Our customers who build small fixtures keep asking for a hand valve for one air line, usually a single-acting clamp cylinder. I want us to make a push-pull 3/2 valve: knob one way feeds the cylinder, the other way vents it. It has to stay in either position on a shaking machine, whichever way up it sits, and it mustn't blow supply air out of the exhaust while it's being switched. Plan on 20,000 a year. We need to build it for about €10.

Most go in panels up to 5 mm thick that already have a 14.5 mm hole. Some customers bolt the valve to a frame drilled for two M4 screws 25.5 mm apart. A few use a plate with cut-outs for the fittings and two M3 holes on a diagonal, 17 by 30 mm. All three ports take our G1/4 fittings, which have threads up to 12 mm long and are up to 20 mm across the corners. Without fittings, keep it within 40 x 25 mm seen from the knob end, 105 mm long with the knob out, and 150 g.

It runs on filtered shop air up to 8 bar, sometimes oiled, at -20 to 70 °C, and the body mustn't yield at 15 bar. I'd like at least 450 l/min at 6 bar with 1 bar of drop, feeding and venting. Switching should take no more than 35 N either way. People will thump it and yank it, so allow 300 N along the knob in both directions, and 100 N sideways at its rim.

## Design

**What the air and the hand ask for**

The hand may need 35 N at most, yet 8 bar presses with 0.8 N on every square millimetre. So the air must not push on the knob.

A poppet fails here. A seat that passes 18.5 mm² beside a 3 mm stem has 25.6 mm², so the air loads it with 20 N. The latch must hold more than that, and moving against the air then takes over 40 N.

A spool with all its seals in one bore is balanced. Air pushes equally on both ends of each space, at any pressure.

A lapped steel spool without rubber is the other option. Over 90 °C, steel in an 8 mm aluminium bore changes its fit by about 9 µm, as much as the clearance such a spool needs. It would want a steel sleeve, one more precise part to pay for out of the €10. I use four rubber seals on the spool.

**Seals that never cross a drilled hole**

A seal that slides over a port's edge gets cut. The 8 mm bore therefore has three turned chambers, 11.5 mm across and 4 mm wide, at 9.7 mm pitch, for supply, outlet and exhaust. The two throats between them have R2 shoulders, which a loose seal meets at about 20 degrees.

The stroke is 4 mm. Knob in, the lower inner seal stands free in the supply chamber and the upper one shuts the exhaust throat. Knob out, they swap. At mid-stroke both seals are 0.36 mm inside their last point of contact, so both throats are shut over 0.7 mm of travel and, at the drawn sizes, supply never meets exhaust.

The narrowest opening is a ring gap of 0.72 mm between a land and a throat's ramp, about 18.5 mm². Alone it would pass 18.5e-6 × 0.65 × √(2 × 8.3 × 100,000) / 1.2 = 0.013 m³/s, or 770 l/min. With the spool's waist and the port windows in series I estimate 560 l/min.

**Three big ports on a small block**

Fittings 20 mm across need ports about 22.5 mm apart. Three in a row would make the body at least 59 mm tall, and the valve 111 mm long. With supply and exhaust on one narrow side and the outlet opposite, the body is 43 mm tall.

The ports set its width: 12.5 mm of port, 1 mm of wall, the 8 mm bore, 1 mm and 12.5 mm again make 35. Each port has 8 mm of thread depth and then a 13.4 mm relief, so a 12 mm stud seats fully.

The M14x1 neck suits the 14.5 mm panel hole. Its 10 mm takes a 5 mm panel and a 3 mm nut. The top cover's screw heads are sunk, so the panel lies flat.

**Staying put, and stopping**

Seal friction alone changes with grease and wear, so a 4 mm ball presses on a ridge on the stem. It sits in the top cover, away from pressure. At either end of travel the ball still lies on a 40 degree flank and pushes the spool against its stop. The spring gives 11 N there, so 11 × tan 40° = 9 N holds moving parts that weigh about 0.3 N.

The push along the stem peaks where the flank starts to round off: the spring gives about 12.5 N there, and 12.5 × tan 40° = 10.5 N. On top of the ridge it gives 16 N, but square to the stem. With seal drag and friction I estimate 20 N at the hand, and 30 N if friction doubles.

Inward, the spool's foot meets a boss in the bottom cover. Outward, a flange on the stem meets a roof inside the top cover. The lock nut under the knob never strikes the neck.

**A spool held at both ends**

The 7.95 mm stem runs in the top cover, and a PTFE ring guides the foot, 53 mm away with the knob out. The steel lands stay 0.25 mm clear of the bore.

With the knob out, 100 N at its rim acts 28 mm above the guide's middle, and the foot takes 53 N. At the uppermost seal groove, 4.6 mm across, that gives 53 × 33.6 / 9.6 = 186 MPa. The M6 end's relief sees about the same. Annealed 420 stainless yields at roughly 345 MPa, and its ridge can be hardened against the ball. Aluminium would leave little margin and would dent.

**Materials and processes at 20,000 a year**

The body holds about 24 cm³ of metal: 65 g in aluminium, over 200 g in brass, which breaks the mass limit by itself. Die casting would still need every bore and thread cut, and could open pores into 1 mm walls. Body and top cover are sawn from one extruded 35 x 22 mm bar, then turned, drilled and milled. That asks for one section and for chambers shallow enough for a grooving bar.

The bottom cover sees no pressure, so it is moulded in glass-filled nylon, cored and drafted. This is the cheapest way to form its boss, ribs and screw recesses. The knob is moulded over a brass insert. Spool, lock nut and spring seat are turned from bar, the seals compression moulded and the spring coiled.

Screws, washers, ball, guide ring, panel nut and knob insert are bought.

**Order of assembly**

1. Screw the bottom cover to the body, with washers and thread lock.
2. Stretch the seals into their grooves, open the guide ring into its own, and grease everything that slides.
3. Push the spool in from above, foot first.
4. Pass the top cover over the stem and screw it down.
5. Load the ball, then seat and spring together. Run the stop screw in flush, with thread lock.
6. Add the panel nut and lock nut, and jam the knob on the lock nut.

To fit a panel, only the knob and panel nut come off. The 11.8 mm lock nut passes through both holes.

**Check against the brief**

Three changes named below are not yet in the model: the spring between knob and spool, a knob under 22 mm across, and closer tolerances on grooves, chambers and seals.

- Feeds and vents: met. No blow-through: shown only at the drawn sizes, with 0.7 mm of overlap. General tolerances of ±0.1 mm on the spool and ±0.2 mm in the body can take at least 0.3 mm of it, and a thin seal more. The worst case has to be worked out before release, and grooves, chambers and seals toleranced to suit.
- Stays in either position: missed at mid-stroke. Both ends hold, with 9 N against 0.3 N of weight; shaking is to be tested. A knob eased to mid-stroke and let go can stay there with all ports shut, until shaking tips it over and the clamp perhaps shuts on a hand. Before any release, a spring must be added between knob and spool that loads up before the ball lets go, then throws the spool across; its force, travel and price have to be worked out.
- Panel: met, with 2 mm of neck to spare.
- Frame with M4 holes: met where the frame ends below the knob, which stands 0.2 mm past the wide face. Missed on a flat frame that runs on behind it: the knob must come down from 22.4 to under 22 mm.
- Plate with M3 holes: met if its holes let the screws through, missed if they are tapped, as they then need drilling out to 3.4 mm; the buyer has yet to be asked which they are. On the side with two ports the holes would be 9.3 mm from the ports' centres, inside the cut-outs. So the body is tapped from the outlet side and the plate lies there, with its holes √(8.5² + 15²) = 17.2 mm from the port's centre. A 5.6 mm screw head then clears a 20 mm fitting by 17.2 - 10 - 2.8 = 4.4 mm. Each hole has 5.3 mm of full thread, 1.8 diameters, and a screw may enter no further. The holes take the diagonal that the cover screws leave free; a plate drilled on the other one must be turned over. The M4 holes stand 8.8 mm off the bore's axis, which leaves 0.6 mm of metal between them and the M3 holes; at 10 mm they would cross.
- Fittings: room and thread depth met, with 2.5 mm between neighbours. Sealing is to be tested, on a flat face that is at least 11 - 1 - 6.9 = 3.1 mm wide round each port's mouth.
- Size: met, 35 x 22.4 mm and 95.4 mm with the knob out.
- Mass: met, about 120 g.
- 15 bar: met by calculation. The thinnest metal round a port is 0.92 mm, at the end of a cover screw's hole: 1.5 × 6.58 / 0.92 = 11 MPa, where 6063-T6 yields at about 170 MPa.
- 450 l/min each way: to be tested, estimate 560.
- 35 N: to be tested, estimate 20 to 30.
- 300 N along the knob: to be tested. The boss sees 12 MPa and the roof 27 MPa, but the bottom cover's ribs and the nylon round the knob insert are the weak places.
- 100 N sideways: met at the spool's seal grooves, 186 against 345 MPa. At the M6 relief the lock nut's tightening comes on top, so its torque has to be set and the sum done with it; the knob is to be tested.
- -20 to 70 °C, dry or oiled air: to be tested, above all the hand force when cold.
- €10 at 20,000 a year: not costed; parts and assembly have to be priced before release. The shared bar, the moulded cover and the bought small parts serve it.

design.py (build123d, millimetres) builds the pieces and their assembly, and ends with product, the parts list, where each made piece names the folder of its shop programs. Its other words: bodies: what moves as one, the first standing still; joins: how the copies of a body hold; joints: a tree, each at 0 in the pose drawn; holds_by: the pair that keeps a setting, or hand, or load; flexible: thin and springy; stops: copies that meet at the end of a range; followers: pushed along until they touch; springs: their two ends; order: each copy with the way it comes from, and how far; show: about six seconds of the product at work; stands: false if it is held, hung or bolted down; mounted: what a wall, door or bench holds; comes_out: pulls right out; in_place: wound, tied or threaded where it sits; yearly: how many are made in a year; spec: the ratings, loads, sizes and flows of such a product; tolerances: datums, sizes and fits that matter, by piece.

FILE: design.py
"""3/2 push-pull spool valve with a ball detent, G1/4, for panel mounting."""
from math import atan2, cos, degrees, radians, sin, tan

from build123d import *


# Section of the body and both covers
WIDTH, DEPTH, CORNER_R = 35, 22, 1
EDGE = 0.3  # broken edges
STROKE = 4

# Body, about its middle
BODY_H = 43
BORE_D = 8  # leaves a wall of 1 under the ports' floors
CHAMBER_D, CHAMBER_W, CHAMBER_PITCH = 11.5, 4, 9.7
RAMP_RISE, RAMP_ANGLE, RAMP_R = 0.5, 30, 2  # leads into each throat; the seals meet only its radius, at 20 degrees
RAMP_L = RAMP_RISE / tan(radians(RAMP_ANGLE))
REGISTER_D, REGISTER_H = 12, 2  # takes the top cover's spigot
PORT_D, PORT_LEAD, PORT_CORE_D = 13.16, 1.337, 11.8  # ISO 228 G1/4
PORT_MOUTH_D, PORT_PITCH = 13.8, 22.5
PORT_DEPTH = 12.5
PORT_RELIEF_D, PORT_RELIEF_W = 13.4, 4.5  # an undercut behind 8 of full thread: it takes the tap's lead and a long stud's end
WINDOW_L, WINDOW_DEPTH = 9.5, 14.5  # joins a port's floor to its chamber
PORTS = {  # side, height of the port, height of its chamber
    "supply": (1, -PORT_PITCH / 2, -CHAMBER_PITCH),
    "outlet": (-1, 0, 0),
    "exhaust": (1, PORT_PITCH / 2, CHAMBER_PITCH),
}
WALL_HOLE_D, WALL_HOLE_X, WALL_HOLE_PITCH = 4.3, -8.8, 25.5  # for M4 screws through the wide face, clear of the M3 holes
BASE_HOLE_Y, BASE_HOLE_Z = 8.5, 15  # M3 threads in the outlet's side, as deep as those for the covers
BASE_HOLES = [(BASE_HOLE_Y, BASE_HOLE_Z), (-BASE_HOLE_Y, -BASE_HOLE_Z)]  # the diagonal that the cover screws leave free there

# Cover screws, ISO 7045 M3
SCREW_D, SCREW_CORE_D, SCREW_CLEAR_D = 3, 2.5, 3.4
SCREW_HEAD_D, SCREW_HEAD_H = 5.6, 2.4
SCREW_SLOT_W, SCREW_SLOT_DEPTH = 0.8, 1
WASHER_D, WASHER_BORE, WASHER_H = 6, 3.2, 0.5  # ISO 7092, where the heads bear on plastic
SCREW_X, SCREW_Y = 13.5, 7.5
TOP_SCREWS = [(-SCREW_X, -SCREW_Y), (SCREW_X, SCREW_Y)]
BOTTOM_SCREWS = [(SCREW_X, -SCREW_Y), (-SCREW_X, SCREW_Y)]
TOP_SCREW_L, BOTTOM_SCREW_L = 10, 8  # each enters the body by 1.5 diameters
SCREW_THREAD_L, SCREW_HOLE_DEPTH = 5.3, 6.1
HEAD_ROOM_D, HEAD_ROOM_H = 5.9, 3

# Top cover, from the face that lies on the body
PLATE_H = 8.5
NECK_D, NECK_LEAD, NECK_H, NECK_CHAMFER = 14, 1, 10, 0.7  # ISO 261 M14x1, for a hole of 14.5 in a panel up to 6 thick
NECK_RELIEF_D, NECK_RELIEF_W = 12.6, 1.1
GUIDE_D = 8
SPIGOT_D, SPIGOT_H = REGISTER_D - 0.05, 1.7  # centres the guide on the bore, with 0.02 of play once anodised
FLANGE_ROOM_D, FLANGE_ROOM_H = 9.7, 11.8  # its roof stops the spool when pulled

# Detent, in the top cover's far narrow side
DETENT_Z = PLATE_H / 2
BALL_D = 4
SEAT_D, SEAT_H, SEAT_PIN_D, SEAT_PIN_H = 4.1, 1, 2.6, 1.5  # goes in with the spring, its pin stuck in the coil by grease
SPRING_D, SPRING_WIRE, SPRING_COILS, SPRING_FREE, SPRING_FITTED = 3.9, 0.55, 4, 7.1, 5.4  # 11 N, and 16 N on the ridge
STOP_D, STOP_CORE_D, STOP_TIP_D, STOP_L = 5, 4.2, 3.5, 4  # ISO 4026 M5x4
STOP_THREAD_L = 5.3  # with the tap's lead: the screw comes tight about 0.7 past flush, before the spring can go solid

# Bottom cover, from its underside
CAP_H, CAP_EDGE_R, DRAFT = 6, 0.5, 1
CAP_WALL, CAP_FILLET, POCKET_R, RIB_W = 2, 0.6, 0.9, 1.2
BOSS_D, BOSS_HOLE_D = 7, 4  # stops the spool when pushed
FOOT_ROOM_D, FOOT_ROOM_H = 9, 1  # over the boss
RECESS_W, RECESS_D, RECESS_H, RECESS_R = 7, 8, 3, 2
RECESSES = [(WIDTH / 2, -DEPTH / 2), (-WIDTH / 2, DEPTH / 2)]
VENT_W, VENT_H = 2.6, 0.5  # one in each long side

# Spool seal: a deep, flat ring with round edges, which the air can't lift out of its groove
SEAL_ID, SEAL_SECTION, SEAL_W = 4.3, 1.9, 1.1

# Spool, from the middle between its seals
GROOVE_D, GROOVE_W = 4.6, 1.3  # stretches the seal by 7%; the bore then squeezes it by 0.15 a side
INNER_SEAL_Z, OUTER_SEAL_Z = 6.8, 15.5  # one throat shuts 0.7 before the other opens
SEALS = [-OUTER_SEAL_Z, -INNER_SEAL_Z, INNER_SEAL_Z, OUTER_SEAL_Z]
LAND_D, LAND_W, WAIST_D = 7.5, 1.9, 5
RING_GROOVE_D, RING_GROOVE_W, RING_Z = 4.9, 2.5, -18.1  # for the guide ring, the foot's bearing
RING_WALL, RING_W, RING_GAP = 1.52, 2.4, 0.8
RIDGE_D, RIDGE_ANGLE, RIDGE_R = 8.2, 40, 0.5  # the ball lies on one of its flanks and presses the spool on a stop
VEE_D, VEE_W = 5.6, 2.9  # the groove on each side: its floor, and how far from the ridge that ends
FLANGE_D = 9.4
STEM_D, STEM_SHOWN = GUIDE_D - 0.05, 2.3
TIP_D, TIP_LEAD, TIP_CORE_D, TIP_L = 6, 1, 5, 13  # ISO 261 M6
TIP_RELIEF_D, TIP_RELIEF_W, TIP_CHAMFER = 4.6, 1.85, 0.7
CENTRE_DEPTH, CENTRE_ANGLE = 1.8, 60  # centre hole in the tip
SPOOL_FOOT = -BODY_H / 2 - FOOT_ROOM_H + STROKE / 2
SPOOL_TOP_FACE = BODY_H / 2 + STROKE / 2  # where the body ends, with the knob pushed
SPOOL_RIDGE = SPOOL_TOP_FACE + DETENT_Z - STROKE / 2
SPOOL_FLANGE = SPOOL_TOP_FACE + FLANGE_ROOM_H - STROKE
SPOOL_SHOULDER = SPOOL_TOP_FACE + PLATE_H + NECK_H + STEM_SHOWN

# Nuts
NUT_AF, NUT_H, NUT_CHAMFER_ANGLE = 19, 3, 30
NUT_GAP, NUT_TURN = 0.6, -3
COLLAR_D, COLLAR_H, COLLAR_TURN = 11.8, 5.2, 38
COLLAR_AF, COLLAR_FLAT_H, COLLAR_RUN_OUT_R = 10, 4.5, 1.5

# Knob, from its underside
KNOB_D, KNOB_H, KNOB_RIM_Z, KNOB_RIM_R = 22.4, 16.1, 13, 0.9
SHANK_D, SHANK_H, FLARE_ANGLE = 11.7, 6.4, 20
CROWN_D, DOME_ANGLE, DISH_D, DISH_DEPTH = 8, 34, 6, 0.15
INSERT_D, INSERT_L, INSERT_THREAD_L = 8, 14, 10
INSERT_WAIST_D, INSERT_WAIST_W = 7.2, 2
INSERT_PROUD = 0.3  # brass, not plastic, is jammed on the lock nut

ON_FLOOR = (Align.CENTER, Align.CENTER, Align.MIN)
HANGING = (Align.CENTER, Align.CENTER, Align.MAX)


def side_plane(side, z=0):
    """A narrow face, looking outward, with its x along the valve's y."""
    return Plane((side * WIDTH / 2, 0, z), x_dir=(0, 1, 0), z_dir=(side, 0, 0))


def bore_profile():
    """Radius and height along the body's bore, from the bottom up."""
    throat, ramp, floor = BORE_D / 2, BORE_D / 2 + RAMP_RISE, CHAMBER_D / 2
    register = BODY_H / 2 - REGISTER_H
    points = [(throat + EDGE, -BODY_H / 2), (throat, EDGE - BODY_H / 2)]
    for _, _, z in PORTS.values():
        low, high = z - CHAMBER_W / 2, z + CHAMBER_W / 2
        points += [(throat, low - RAMP_L), (ramp, low), (floor, low), (floor, high), (ramp, high), (throat, high + RAMP_L)]
    return points + [(throat, register - RAMP_L), (ramp, register), (REGISTER_D / 2, register), (REGISTER_D / 2, BODY_H / 2)]


def spool_profile():
    """Radius and height along the spool, from its foot up, without its square grooves and the ridge's radius."""
    land, waist, vee, flange, stem, tip = (d / 2 for d in (LAND_D, WAIST_D, VEE_D, FLANGE_D, STEM_D, TIP_D))
    points = [(land - EDGE, SPOOL_FOOT), (land, SPOOL_FOOT + EDGE)]
    for below, above in zip(SEALS, SEALS[1:]):
        low, high = below + LAND_W / 2, above - LAND_W / 2
        points += [(land, low), (waist, low + land - waist), (waist, high - land + waist), (land, high)]
    low, high, flank = SPOOL_RIDGE - VEE_W, SPOOL_RIDGE + VEE_W, (RIDGE_D / 2 - vee) / tan(radians(RIDGE_ANGLE))
    points += [(land, low - land + vee), (vee, low), (vee, SPOOL_RIDGE - flank), (RIDGE_D / 2, SPOOL_RIDGE), (vee, SPOOL_RIDGE + flank), (vee, high)]
    points += [(flange, high + flange - vee), (flange, SPOOL_FLANGE), (stem, SPOOL_FLANGE)]
    end = SPOOL_SHOULDER + TIP_L
    return points + [(stem, SPOOL_SHOULDER - EDGE), (stem - EDGE, SPOOL_SHOULDER), (tip, SPOOL_SHOULDER), (tip, end - TIP_CHAMFER), (tip - TIP_CHAMFER, end)]


def about_axis(points):
    """Closes a profile on the z axis."""
    return [(0, points[0][1]), *points, (0, points[-1][1])]


def make_body():
    with BuildPart() as body:
        with BuildSketch():
            RectangleRounded(WIDTH, DEPTH, CORNER_R)
        extrude(amount=BODY_H / 2, both=True)
        with BuildSketch(Plane.XZ) as bore:
            Polygon(*about_axis(bore_profile()), align=None)
            fillet(bore.vertices().group_by(Axis.X)[1].sort_by(Axis.Y)[1:-1], RAMP_R)
        revolve(axis=Axis.Z, mode=Mode.SUBTRACT)
        for side, port_z, chamber_z in PORTS.values():
            with Locations(side_plane(side, port_z)):
                CounterSinkHole(PORT_D / 2, PORT_MOUTH_D / 2, PORT_DEPTH, 90)
            with BuildSketch(side_plane(side, port_z).offset(-PORT_DEPTH)):
                Circle(PORT_RELIEF_D / 2)
            extrude(amount=PORT_RELIEF_W, mode=Mode.SUBTRACT)
            with BuildSketch(side_plane(side, chamber_z)):
                SlotOverall(WINDOW_L, CHAMBER_W)
            extrude(amount=-WINDOW_DEPTH, mode=Mode.SUBTRACT)
        # Mounting holes
        with Locations(Plane.XZ), Locations((WALL_HOLE_X, 0)), GridLocations(0, WALL_HOLE_PITCH, 1, 2):
            Hole(WALL_HOLE_D / 2)
        with Locations(Plane.YZ.offset(-WIDTH / 2)), Locations(*BASE_HOLES):
            Hole(SCREW_D / 2, SCREW_THREAD_L)
            Hole(SCREW_CORE_D / 2, SCREW_HOLE_DEPTH)
        # Threads for the covers
        for z, places in ((BODY_H / 2, TOP_SCREWS), (-BODY_H / 2, BOTTOM_SCREWS)):
            with Locations(*[(x, y, z) for x, y in places]):
                Hole(SCREW_D / 2, SCREW_THREAD_L)
                Hole(SCREW_CORE_D / 2, SCREW_HOLE_DEPTH)
    return body.part


def make_top_cover():
    with BuildPart() as cover:
        with BuildSketch():
            RectangleRounded(WIDTH, DEPTH, CORNER_R)
        extrude(amount=PLATE_H)
        chamfer(cover.edges().group_by(Axis.Z)[-1], EDGE)
        with Locations(*[(x, y, PLATE_H) for x, y in TOP_SCREWS]):
            CounterBoreHole(SCREW_CLEAR_D / 2, HEAD_ROOM_D / 2, HEAD_ROOM_H)
        # Neck, spigot and the stem's guide
        with Locations((0, 0, PLATE_H)):
            Cylinder(NECK_RELIEF_D / 2, NECK_RELIEF_W, align=ON_FLOOR)
        with Locations((0, 0, PLATE_H + NECK_RELIEF_W)):
            Cylinder(NECK_D / 2, NECK_H - NECK_RELIEF_W, align=ON_FLOOR)
        chamfer(cover.edges().group_by(Axis.Z)[-1], NECK_CHAMFER)
        Cylinder(SPIGOT_D / 2, SPIGOT_H, align=HANGING)
        chamfer(cover.edges().group_by(Axis.Z)[0], EDGE)
        Cylinder(FLANGE_ROOM_D / 2, 2 * FLANGE_ROOM_H, mode=Mode.SUBTRACT)
        Hole(GUIDE_D / 2)
        chamfer(cover.edges(Select.LAST).filter_by(GeomType.CIRCLE), EDGE)
        # Detent hole
        with Locations(side_plane(-1, DETENT_Z)):
            Hole(STOP_D / 2, STOP_THREAD_L)
            Hole(STOP_CORE_D / 2, WIDTH / 2)
    return cover.part


def make_cap_blank():
    """The bottom cover's outside: a drafted plate with a recess for each screw head."""
    with BuildPart() as cap:
        with BuildSketch(Plane.XY.offset(CAP_H)):
            RectangleRounded(WIDTH, DEPTH, CORNER_R)
        extrude(amount=-CAP_H, taper=DRAFT)
        fillet(cap.edges().group_by(Axis.Z)[0], CAP_EDGE_R)
        with BuildSketch():
            with Locations(*RECESSES):
                RectangleRounded(2 * RECESS_W, 2 * RECESS_D, RECESS_R)
        extrude(amount=RECESS_H, taper=DRAFT, mode=Mode.SUBTRACT)
    return cap.part


def make_bottom_cover():
    with BuildPart() as cap:
        add(make_cap_blank())
        # Cored out from the body's side, round the stop boss and its ribs; one rib carries the push to the screws
        with BuildSketch(Plane.XY.offset(CAP_H)) as pockets:
            Rectangle(WIDTH - 2 * CAP_WALL, DEPTH - 2 * CAP_WALL)
            with Locations(*RECESSES):
                Rectangle(2 * (RECESS_W + CAP_WALL), 2 * (RECESS_D + CAP_WALL), mode=Mode.SUBTRACT)
            Rectangle(RIB_W, DEPTH, mode=Mode.SUBTRACT)
            Rectangle(WIDTH, RIB_W, rotation=degrees(atan2(-SCREW_Y, SCREW_X)), mode=Mode.SUBTRACT)
            Circle(BOSS_D / 2, mode=Mode.SUBTRACT)
            fillet(pockets.vertices(), POCKET_R)
            Circle(BOSS_HOLE_D / 2)
        extrude(amount=CAP_WALL - CAP_H, taper=DRAFT, mode=Mode.SUBTRACT)
        fillet(cap.edges(Select.LAST).group_by(Axis.Z)[0], CAP_FILLET)
        with Locations((0, 0, CAP_H)):
            Hole(FOOT_ROOM_D / 2, FOOT_ROOM_H)
        # The room under the spool breathes through the rim
        with Locations((0, (CAP_WALL - DEPTH) / 2, CAP_H), (0, (DEPTH - CAP_WALL) / 2, CAP_H)):
            Box(VENT_W, 2 * CAP_WALL, 2 * VENT_H, mode=Mode.SUBTRACT)
        with Locations(*BOTTOM_SCREWS):
            Hole(SCREW_CLEAR_D / 2)
    return cap.part


def make_spool():
    with BuildPart() as spool:
        with BuildSketch(Plane.XZ) as outline:
            Polygon(*about_axis(spool_profile()), align=None)
            fillet(outline.vertices().sort_by_distance((RIDGE_D / 2, SPOOL_RIDGE))[0], RIDGE_R)
            with Locations(*[(GROOVE_D / 2, z) for z in SEALS]):
                Rectangle(LAND_D, GROOVE_W, align=(Align.MIN, Align.CENTER), mode=Mode.SUBTRACT)
            with Locations((RING_GROOVE_D / 2, RING_Z)):
                Rectangle(LAND_D, RING_GROOVE_W, align=(Align.MIN, Align.CENTER), mode=Mode.SUBTRACT)
            with Locations((TIP_RELIEF_D / 2, SPOOL_SHOULDER)):
                Rectangle(TIP_D, TIP_RELIEF_W, align=Align.MIN, mode=Mode.SUBTRACT)
        revolve(axis=Axis.Z)
        with Locations((0, 0, SPOOL_SHOULDER + TIP_L)):
            Cone(0, CENTRE_DEPTH * tan(radians(CENTRE_ANGLE / 2)), CENTRE_DEPTH, align=HANGING, mode=Mode.SUBTRACT)
    return spool.part


def make_panel_nut():
    drop = NUT_AF / 2 * tan(radians(NUT_CHAMFER_ANGLE))
    with BuildPart() as nut:
        with BuildSketch():
            RegularPolygon(NUT_AF / 2, 6, major_radius=False)
        extrude(amount=NUT_H)
        with BuildSketch(Plane.XZ):
            for z, inward in ((0, 1), (NUT_H, -1)):
                Polygon((NUT_AF / 2, z), (NUT_AF, z), (NUT_AF, z + inward * drop), align=None)
        revolve(axis=Axis.Z, mode=Mode.SUBTRACT)
        Hole(NECK_D / 2)
    return nut.part


def make_lock_nut():
    with BuildPart() as nut:
        Cylinder(COLLAR_D / 2, COLLAR_H, align=ON_FLOOR)
        chamfer(nut.edges().filter_by(GeomType.CIRCLE), EDGE)
        with BuildSketch(Plane.XZ), GridLocations(COLLAR_AF + COLLAR_D, 0, 2, 1):
            RectangleRounded(COLLAR_D, 2 * COLLAR_FLAT_H, COLLAR_RUN_OUT_R)
        extrude(amount=COLLAR_D, both=True, mode=Mode.SUBTRACT)
        Hole(TIP_D / 2)
    return nut.part


def make_knob_blank():
    """The knob's outside: a drafted shank that flares into a domed head with a shallow dish."""
    rim = Vector(KNOB_D / 2 - KNOB_RIM_R, KNOB_RIM_Z)
    under = rim + Vector(sin(radians(FLARE_ANGLE)), -cos(radians(FLARE_ANGLE))) * KNOB_RIM_R
    over = rim + Vector(sin(radians(DOME_ANGLE)), cos(radians(DOME_ANGLE))) * KNOB_RIM_R
    waist = (SHANK_D / 2 + SHANK_H * tan(radians(DRAFT)), SHANK_H)
    with BuildPart() as knob:
        with BuildSketch(Plane.XZ):
            with BuildLine():
                shank = Line((SHANK_D / 2, 0), waist)
                TangentArc(waist, under, tangent=shank % 1)
                edge = ThreePointArc(under, (KNOB_D / 2, KNOB_RIM_Z), over)
                TangentArc(over, (CROWN_D / 2, KNOB_H), tangent=edge % 1)
                Polyline((CROWN_D / 2, KNOB_H), (DISH_D / 2, KNOB_H), (DISH_D / 2 - EDGE, KNOB_H - DISH_DEPTH), (0, KNOB_H - DISH_DEPTH), (0, 0), (SHANK_D / 2, 0))
            make_face()
        revolve(axis=Axis.Z)
        fillet(knob.edges().group_by(Axis.Z)[0], EDGE)
    return knob.part


def make_knob():
    with BuildPart() as knob:
        add(make_knob_blank())
        with Locations((0, 0, -INSERT_PROUD)):
            add(make_insert(tapped=False), mode=Mode.SUBTRACT)
    return knob.part


def make_spring_seat():
    with BuildPart() as seat:
        Cylinder(SEAT_D / 2, SEAT_H, align=ON_FLOOR)
        Cylinder(SEAT_PIN_D / 2, SEAT_H + SEAT_PIN_H, align=ON_FLOOR)
        chamfer(seat.edges().group_by(Axis.Z)[-1], EDGE)
    return seat.part


def make_detent_spring():
    with BuildPart() as spring:
        Cylinder(SPRING_D / 2, SPRING_FITTED, align=ON_FLOOR)
        Hole(SPRING_D / 2 - SPRING_WIRE)
    return spring.part


def make_cover_screw(length):
    with BuildPart() as screw:
        Cylinder(SCREW_HEAD_D / 2, SCREW_HEAD_H, align=ON_FLOOR)
        fillet(screw.edges().group_by(Axis.Z)[-1], SCREW_HEAD_H / 2)
        Cylinder(SCREW_D / 2, length, align=HANGING)
        chamfer(screw.edges().group_by(Axis.Z)[0], EDGE)
        with Locations((0, 0, SCREW_HEAD_H)):
            Box(SCREW_D, SCREW_SLOT_W, 2 * SCREW_SLOT_DEPTH, mode=Mode.SUBTRACT)
            Box(SCREW_SLOT_W, SCREW_HEAD_D, 2 * SCREW_SLOT_DEPTH, mode=Mode.SUBTRACT)
    return screw.part


def make_washer():
    with BuildPart() as washer:
        Cylinder(WASHER_D / 2, WASHER_H, align=ON_FLOOR)
        Hole(WASHER_BORE / 2)
    return washer.part


def make_stop_screw():
    """ISO 4026 M5x4."""
    with BuildPart() as screw:
        Cylinder(STOP_D / 2, STOP_L, align=HANGING)
        chamfer(screw.edges().group_by(Axis.Z)[0], (STOP_D - STOP_TIP_D) / 2)
        with BuildSketch():
            RegularPolygon(STOP_D / 4, 6, major_radius=False)
        extrude(amount=-STOP_L / 2, mode=Mode.SUBTRACT)
    return screw.part


def make_insert(tapped=True):
    # Moulded in, with a closed end; its waist takes the pull, and a knurl that is left off takes the torque
    with BuildPart() as insert:
        Cylinder(INSERT_D / 2, INSERT_L, align=ON_FLOOR)
        chamfer(insert.edges().group_by(Axis.Z)[-1], 2 * EDGE)
        with BuildSketch(Plane.XZ), Locations((INSERT_WAIST_D / 2, INSERT_L / 2)):
            Rectangle(INSERT_D, INSERT_WAIST_W, align=(Align.MIN, Align.CENTER))
        revolve(axis=Axis.Z, mode=Mode.SUBTRACT)
        if tapped:
            Hole(TIP_D / 2, INSERT_THREAD_L)
    return insert.part


def make_spool_seal():
    # At its free size; fitted, it is stretched onto the groove's floor and squeezed by the bore
    with BuildPart() as seal:
        with BuildSketch(Plane.XZ), Locations(((SEAL_ID + SEAL_SECTION) / 2, 0)):
            SlotOverall(SEAL_SECTION, SEAL_W)
        revolve(axis=Axis.Z)
    return seal.part


def make_guide_ring():
    with BuildPart() as ring:
        Cylinder(RING_GROOVE_D / 2 + RING_WALL, RING_W)
        Hole(RING_GROOVE_D / 2)
        with Locations((0, BORE_D / 2)):
            Box(RING_GAP, BORE_D, RING_W, mode=Mode.SUBTRACT)
    return ring.part


def make_ball():
    with BuildPart() as ball:
        Sphere(BALL_D / 2)
    return ball.part


# Places in the assembly
BODY_Z = CAP_H + BODY_H / 2
COVER_Z = CAP_H + BODY_H
SPOOL_Z = BODY_Z - STROKE / 2
COLLAR_Z = SPOOL_Z + SPOOL_SHOULDER
INSERT_Z = COLLAR_Z + COLLAR_H
BALL_Z = COVER_Z + DETENT_Z
BALL_X = -(RIDGE_D / 2 - STROKE / 2 * tan(radians(RIDGE_ANGLE)) + BALL_D / 2 / cos(radians(RIDGE_ANGLE)))
BALL_LIFT = (RIDGE_D + BALL_D) / 2 + RIDGE_R - RIDGE_R / cos(radians(RIDGE_ANGLE)) + BALL_X
SEAT_X = BALL_X - BALL_D / 2
SPRING_X = SEAT_X - SEAT_H
STOP_X = SPRING_X - SPRING_FITTED

if __name__ == "__main__":
    outward, upside_down = Rot(0, -90, 0), Rot(180, 0, 0)
    seal, washer, top_screw, bottom_screw = make_spool_seal(), make_washer(), make_cover_screw(TOP_SCREW_L), make_cover_screw(BOTTOM_SCREW_L)
    assembly = Compound(children=[
        Pos(0, 0, BODY_Z) * make_body(),  # Body-1
        Pos(0, 0, COVER_Z) * make_top_cover(),  # Top cover-1
        make_bottom_cover(),  # Bottom cover-1
        *[Pos(x, y, COVER_Z + PLATE_H - HEAD_ROOM_H) * top_screw for x, y in TOP_SCREWS],  # Top screw
        *[Pos(x, y, RECESS_H - WASHER_H) * washer for x, y in BOTTOM_SCREWS],  # Washer
        *[Pos(x, y, RECESS_H - WASHER_H) * upside_down * bottom_screw for x, y in BOTTOM_SCREWS],  # Bottom screw, thread lock
        Pos(0, 0, COVER_Z + PLATE_H + NUT_GAP) * Rot(0, 0, NUT_TURN) * make_panel_nut(),  # Panel nut-1
        Pos(0, 0, SPOOL_Z) * make_spool(),  # Spool-1
        *[Pos(0, 0, SPOOL_Z + z) * seal for z in SEALS],  # Spool seal
        Pos(0, 0, SPOOL_Z + RING_Z) * make_guide_ring(),  # Guide ring-1
        Pos(0, 0, COLLAR_Z) * Rot(0, 0, COLLAR_TURN) * make_lock_nut(),  # Lock nut-1
        Pos(0, 0, INSERT_Z) * make_insert(),  # Knob insert-1
        Pos(0, 0, INSERT_Z + INSERT_PROUD) * make_knob(),  # Knob-1
        Pos(BALL_X, 0, BALL_Z) * make_ball(),  # Detent ball-1
        Pos(SEAT_X, 0, BALL_Z) * outward * make_spring_seat(),  # Spring seat-1
        Pos(SPRING_X, 0, BALL_Z) * outward * make_detent_spring(),  # Detent spring-1
        Pos(STOP_X - STOP_L, 0, BALL_Z) * outward * make_stop_screw(),  # Stop screw, thread lock-1
    ])

MOUTH = {name: [side * WIDTH / 2, 0, BODY_Z + z] for name, (side, z, _) in PORTS.items()}
INSIDE = {name: [side * (WIDTH / 2 - PORT_DEPTH / 2), 0, BODY_Z + z] for name, (side, z, _) in PORTS.items()}
RINGS = [*[f"Spool seal-{k + 1}" for k in range(len(SEALS))], "Guide ring-1"]
NUT_DOWN, NUT_OFF = (360 * (z - NUT_GAP) / NECK_LEAD for z in (0, NECK_H))
UP, DOWN, LEFT = [0, 0, 1], [0, 0, -1], [-1, 0, 0]

product = {
    "name": "3/2 push-pull pneumatic valve",
    "yearly": 20000,
    "pieces": {
        "Body": {"folder": "body", "material": "aluminium 6063-T6", "finish": "#dcdcd8 paint"},  # a powder coat over anodising, which alone lines the bore
        "Top cover": {"folder": "top_cover", "material": "aluminium 6063-T6", "finish": "black anodised",
                      "threads": [{"male": True, "d": NECK_D, "pitch": NECK_LEAD, "from": [0, 0, PLATE_H + NECK_RELIEF_W], "to": [0, 0, PLATE_H + NECK_H]}]},
        "Bottom cover": {"folder": "bottom_cover", "material": "PA6-GF30", "finish": "black plastic"},
        "Spool": {"folder": "spool", "material": "stainless steel 420", "finish": "stainless steel",  # its ridge is hardened, and its stem then ground
                  "threads": [{"male": True, "d": TIP_D, "pitch": TIP_LEAD, "from": [0, 0, SPOOL_SHOULDER + TIP_RELIEF_W], "to": [0, 0, SPOOL_SHOULDER + TIP_L]}]},
        "Panel nut": {"bought": f"thin panel nut M{NECK_D}x{NECK_LEAD}, hexagon {NUT_AF}, {NUT_H} thick, brass", "material": "brass", "finish": "nickel",
                      "threads": [{"male": False, "d": NECK_D, "pitch": NECK_LEAD, "from": [0, 0, 0], "to": [0, 0, NUT_H]}]},
        "Lock nut": {"folder": "lock_nut", "material": "aluminium 6061-T6", "finish": "black anodised",
                     "threads": [{"male": False, "d": TIP_D, "pitch": TIP_LEAD, "from": [0, 0, 0], "to": [0, 0, COLLAR_H]}]},
        "Knob": {"folder": "knob", "material": "PA6", "finish": "black plastic"},
        "Spring seat": {"folder": "spring_seat", "material": "brass C360", "finish": "brass"},
        "Detent spring": {"folder": "detent_spring", "material": "spring steel", "finish": "blackened steel"},
        "Spool seal": {"folder": "spool_seal", "material": "rubber NBR", "finish": "black rubber"},  # 70 Shore A
        "Guide ring": {"bought": f"split PTFE guide ring {BORE_D} x {RING_GROOVE_D} x {RING_GROOVE_W}", "material": "PTFE", "finish": "brown plastic", "flexible": True},
        "Detent ball": {"bought": f"BALL {BALL_D}"},
        "Stop screw, thread lock": {"bought": f"ISO4026 M{STOP_D}x{STOP_L}"},
        "Top screw": {"bought": f"ISO7045 M{SCREW_D}x{TOP_SCREW_L}", "finish": "zinc steel"},
        "Bottom screw, thread lock": {"bought": f"ISO7045 M{SCREW_D}x{BOTTOM_SCREW_L}", "finish": "zinc steel"},
        "Washer": {"bought": f"small washer ISO 7092, {WASHER_BORE} x {WASHER_D} x {WASHER_H}", "material": "steel", "finish": "zinc steel"},
        "Knob insert": {"bought": f"knurled moulded-in insert M{TIP_D}, closed end, {INSERT_D} x {INSERT_L}", "material": "brass", "finish": "brass",
                        "threads": [{"male": False, "d": TIP_D, "pitch": TIP_LEAD, "from": [0, 0, 0], "to": [0, 0, INSERT_THREAD_L]}]},
    },
    "bodies": {
        "housing": ["Body-1"],
        "spool": ["Spool-1", *RINGS, "Lock nut-1", "Knob insert-1", "Knob-1"],
        "detent": ["Detent ball-1", "Spring seat-1"],
        "nut": ["Panel nut-1"],
    },
    "joins": [["Knob-1", "Knob insert-1", "overmould"]],
    "joints": [
        # The knob and spool can also be turned about their axis, to no effect
        {"name": "pull", "type": "slide", "on": "housing", "moves": "spool", "at": [0, 0, BODY_Z], "axis": UP, "range": [0, STROKE], "holds_by": ["Detent ball-1", "Spool-1"]},
        {"name": "click", "type": "slide", "on": "housing", "moves": "detent", "at": [BALL_X, 0, BALL_Z], "axis": LEFT, "range": [0, BALL_LIFT]},
        # The nut leaves its thread, but leaves the valve only once the knob is unscrewed
        {"name": "panel", "type": "screw", "on": "housing", "moves": "nut", "at": [0, 0, COVER_Z + PLATE_H], "axis": UP, "pitch": NECK_LEAD, "range": [NUT_DOWN, NUT_OFF], "comes_out": True},
    ],
    "stops": [
        {"joint": "pull", "at": 0, "between": ["Spool-1", "Bottom cover-1"]},
        {"joint": "pull", "at": STROKE, "between": ["Spool-1", "Top cover-1"]},
        {"joint": "panel", "at": NUT_DOWN, "between": ["Panel nut-1", "Top cover-1"]},
    ],
    "followers": [{"joint": "click", "between": ["Detent ball-1", "Spool-1"], "toward": -1}],
    "springs": [{"copy": "Detent spring-1", "from": ["detent", [SPRING_X, 0, BALL_Z]], "to": ["housing", [STOP_X, 0, BALL_Z]]}],
    "order": [
        {"put": ["Body-1"]},
        {"put": ["Bottom cover-1"], "from": DOWN, "travel": 5},
        {"put": ["Washer-1", "Washer-2"], "from": DOWN, "travel": 5},
        {"put": ["Bottom screw, thread lock-1", "Bottom screw, thread lock-2"], "from": DOWN, "travel": 12},
        # Seals, bore, stem and detent get a film of PTFE grease, for life
        {"group": "greased spool", "steps": [{"put": ["Spool-1"]}, {"put": RINGS, "in_place": "opened"}]},  # the seals are closed rings, stretched over a cone
        {"put": ["@greased spool"], "from": UP, "travel": 46},
        {"put": ["Top cover-1"], "from": UP, "travel": 40},
        {"put": ["Top screw-1", "Top screw-2"], "from": UP, "travel": 15},
        {"put": ["Detent ball-1"], "from": LEFT, "travel": 16},
        {"group": "sprung seat", "steps": [{"put": ["Spring seat-1"]}, {"put": ["Detent spring-1"], "from": LEFT, "travel": 3}]},
        {"put": ["@sprung seat"], "from": LEFT, "travel": 12},
        {"put": ["Stop screw, thread lock-1"], "from": LEFT, "travel": 6},  # run in flush with the cover's side
        {"put": ["Panel nut-1"], "from": UP, "travel": 28},
        {"put": ["Lock nut-1"], "from": UP, "travel": 15},
        {"group": "knob", "steps": [{"put": ["Knob insert-1"]}, {"put": ["Knob-1"], "from": UP, "travel": 15}]},  # not pushed on but moulded over the insert
        {"put": ["@knob"], "from": UP, "travel": 10},
    ],
    "show": [{"move": {"pull": z}, "seconds": 1.5} for z in (STROKE, 0, STROKE, 0)],
    "tolerances": {  # before anodising
        "Body": {"general": "ISO 2768-mK", "datums": [[0, DEPTH / 2 - 2, BODY_H / 2], [0, BORE_D / 2, CHAMBER_PITCH / 2]], "features": [
            {"at": [0, 0, CHAMBER_PITCH / 2], "d": BORE_D, "size": "H8", "ra": 0.4},
            {"at": [0, 0, (BODY_H - REGISTER_H) / 2], "d": REGISTER_D, "size": "H7", "position": 0.02}]},
        "Top cover": {"general": "ISO 2768-mK", "datums": [[0, DEPTH / 2 - 2, 0], [SPIGOT_D / 2, 0, -SPIGOT_H / 2]], "features": [
            {"at": [SPIGOT_D / 2, 0, -SPIGOT_H / 2], "size": "h7"},
            {"at": [0, 0, FLANGE_ROOM_H + 2], "d": GUIDE_D, "size": "H7", "position": 0.02, "ra": 0.8}]},
        "Spool": {"general": "ISO 2768-fH", "datums": [[0, 0, SPOOL_FOOT], [STEM_D / 2, 0, SPOOL_SHOULDER - STROKE]], "features": [
            {"at": [STEM_D / 2, 0, SPOOL_SHOULDER - STROKE], "size": "h7", "ra": 0.4},
            {"at": [RING_GROOVE_D / 2, 0, RING_Z], "size": "h9", "position": 0.03},
            *[{"at": [GROOVE_D / 2, 0, z], "size": "h9", "position": 0.03, "ra": 0.8} for z in SEALS]]},
        "Spool seal": {"general": "ISO 3302-1 M1"},
        "Spring seat": {"general": "ISO 2768-mK", "features": [{"at": [SEAT_D / 2, 0, SEAT_H / 2], "size": "h10"}]},
    },
    "stands": False,
    "mounted": ["Top cover-1"],  # by a panel under the nut; screws through the body can hold it instead
    "spec": {
        "size": [WIDTH, KNOB_D, INSERT_Z + INSERT_PROUD + KNOB_H],
        "grams": 120,
        "celsius": [-20, 70],
        "mates": [*[["Body-1", "G1/4 port", MOUTH[name], [side, 0, 0]] for name, (side, _, _) in PORTS.items()], ["Top cover-1", "M14x1"]],
        "work": [{"drive": "pull", "by": "hand", "out": "pull", "travel": STROKE}],
        "loads": [{"in": "Body-1", "bar": 15}, {"joint": "pull", "newtons": 300}, {"on": "Knob-1", "newtons": 100, "way": [0, 1, 0]}],
        "flows": [
            {"of": "air", "bar": 8, "in": INSIDE["supply"], "out": INSIDE["outlet"], "open": {"pull": 0}, "shut": {"pull": STROKE}, "bore": 4},
            {"of": "air", "bar": 8, "in": INSIDE["outlet"], "out": INSIDE["exhaust"], "open": {"pull": STROKE}, "shut": {"pull": 0}, "bore": 4},
        ],
    },
}
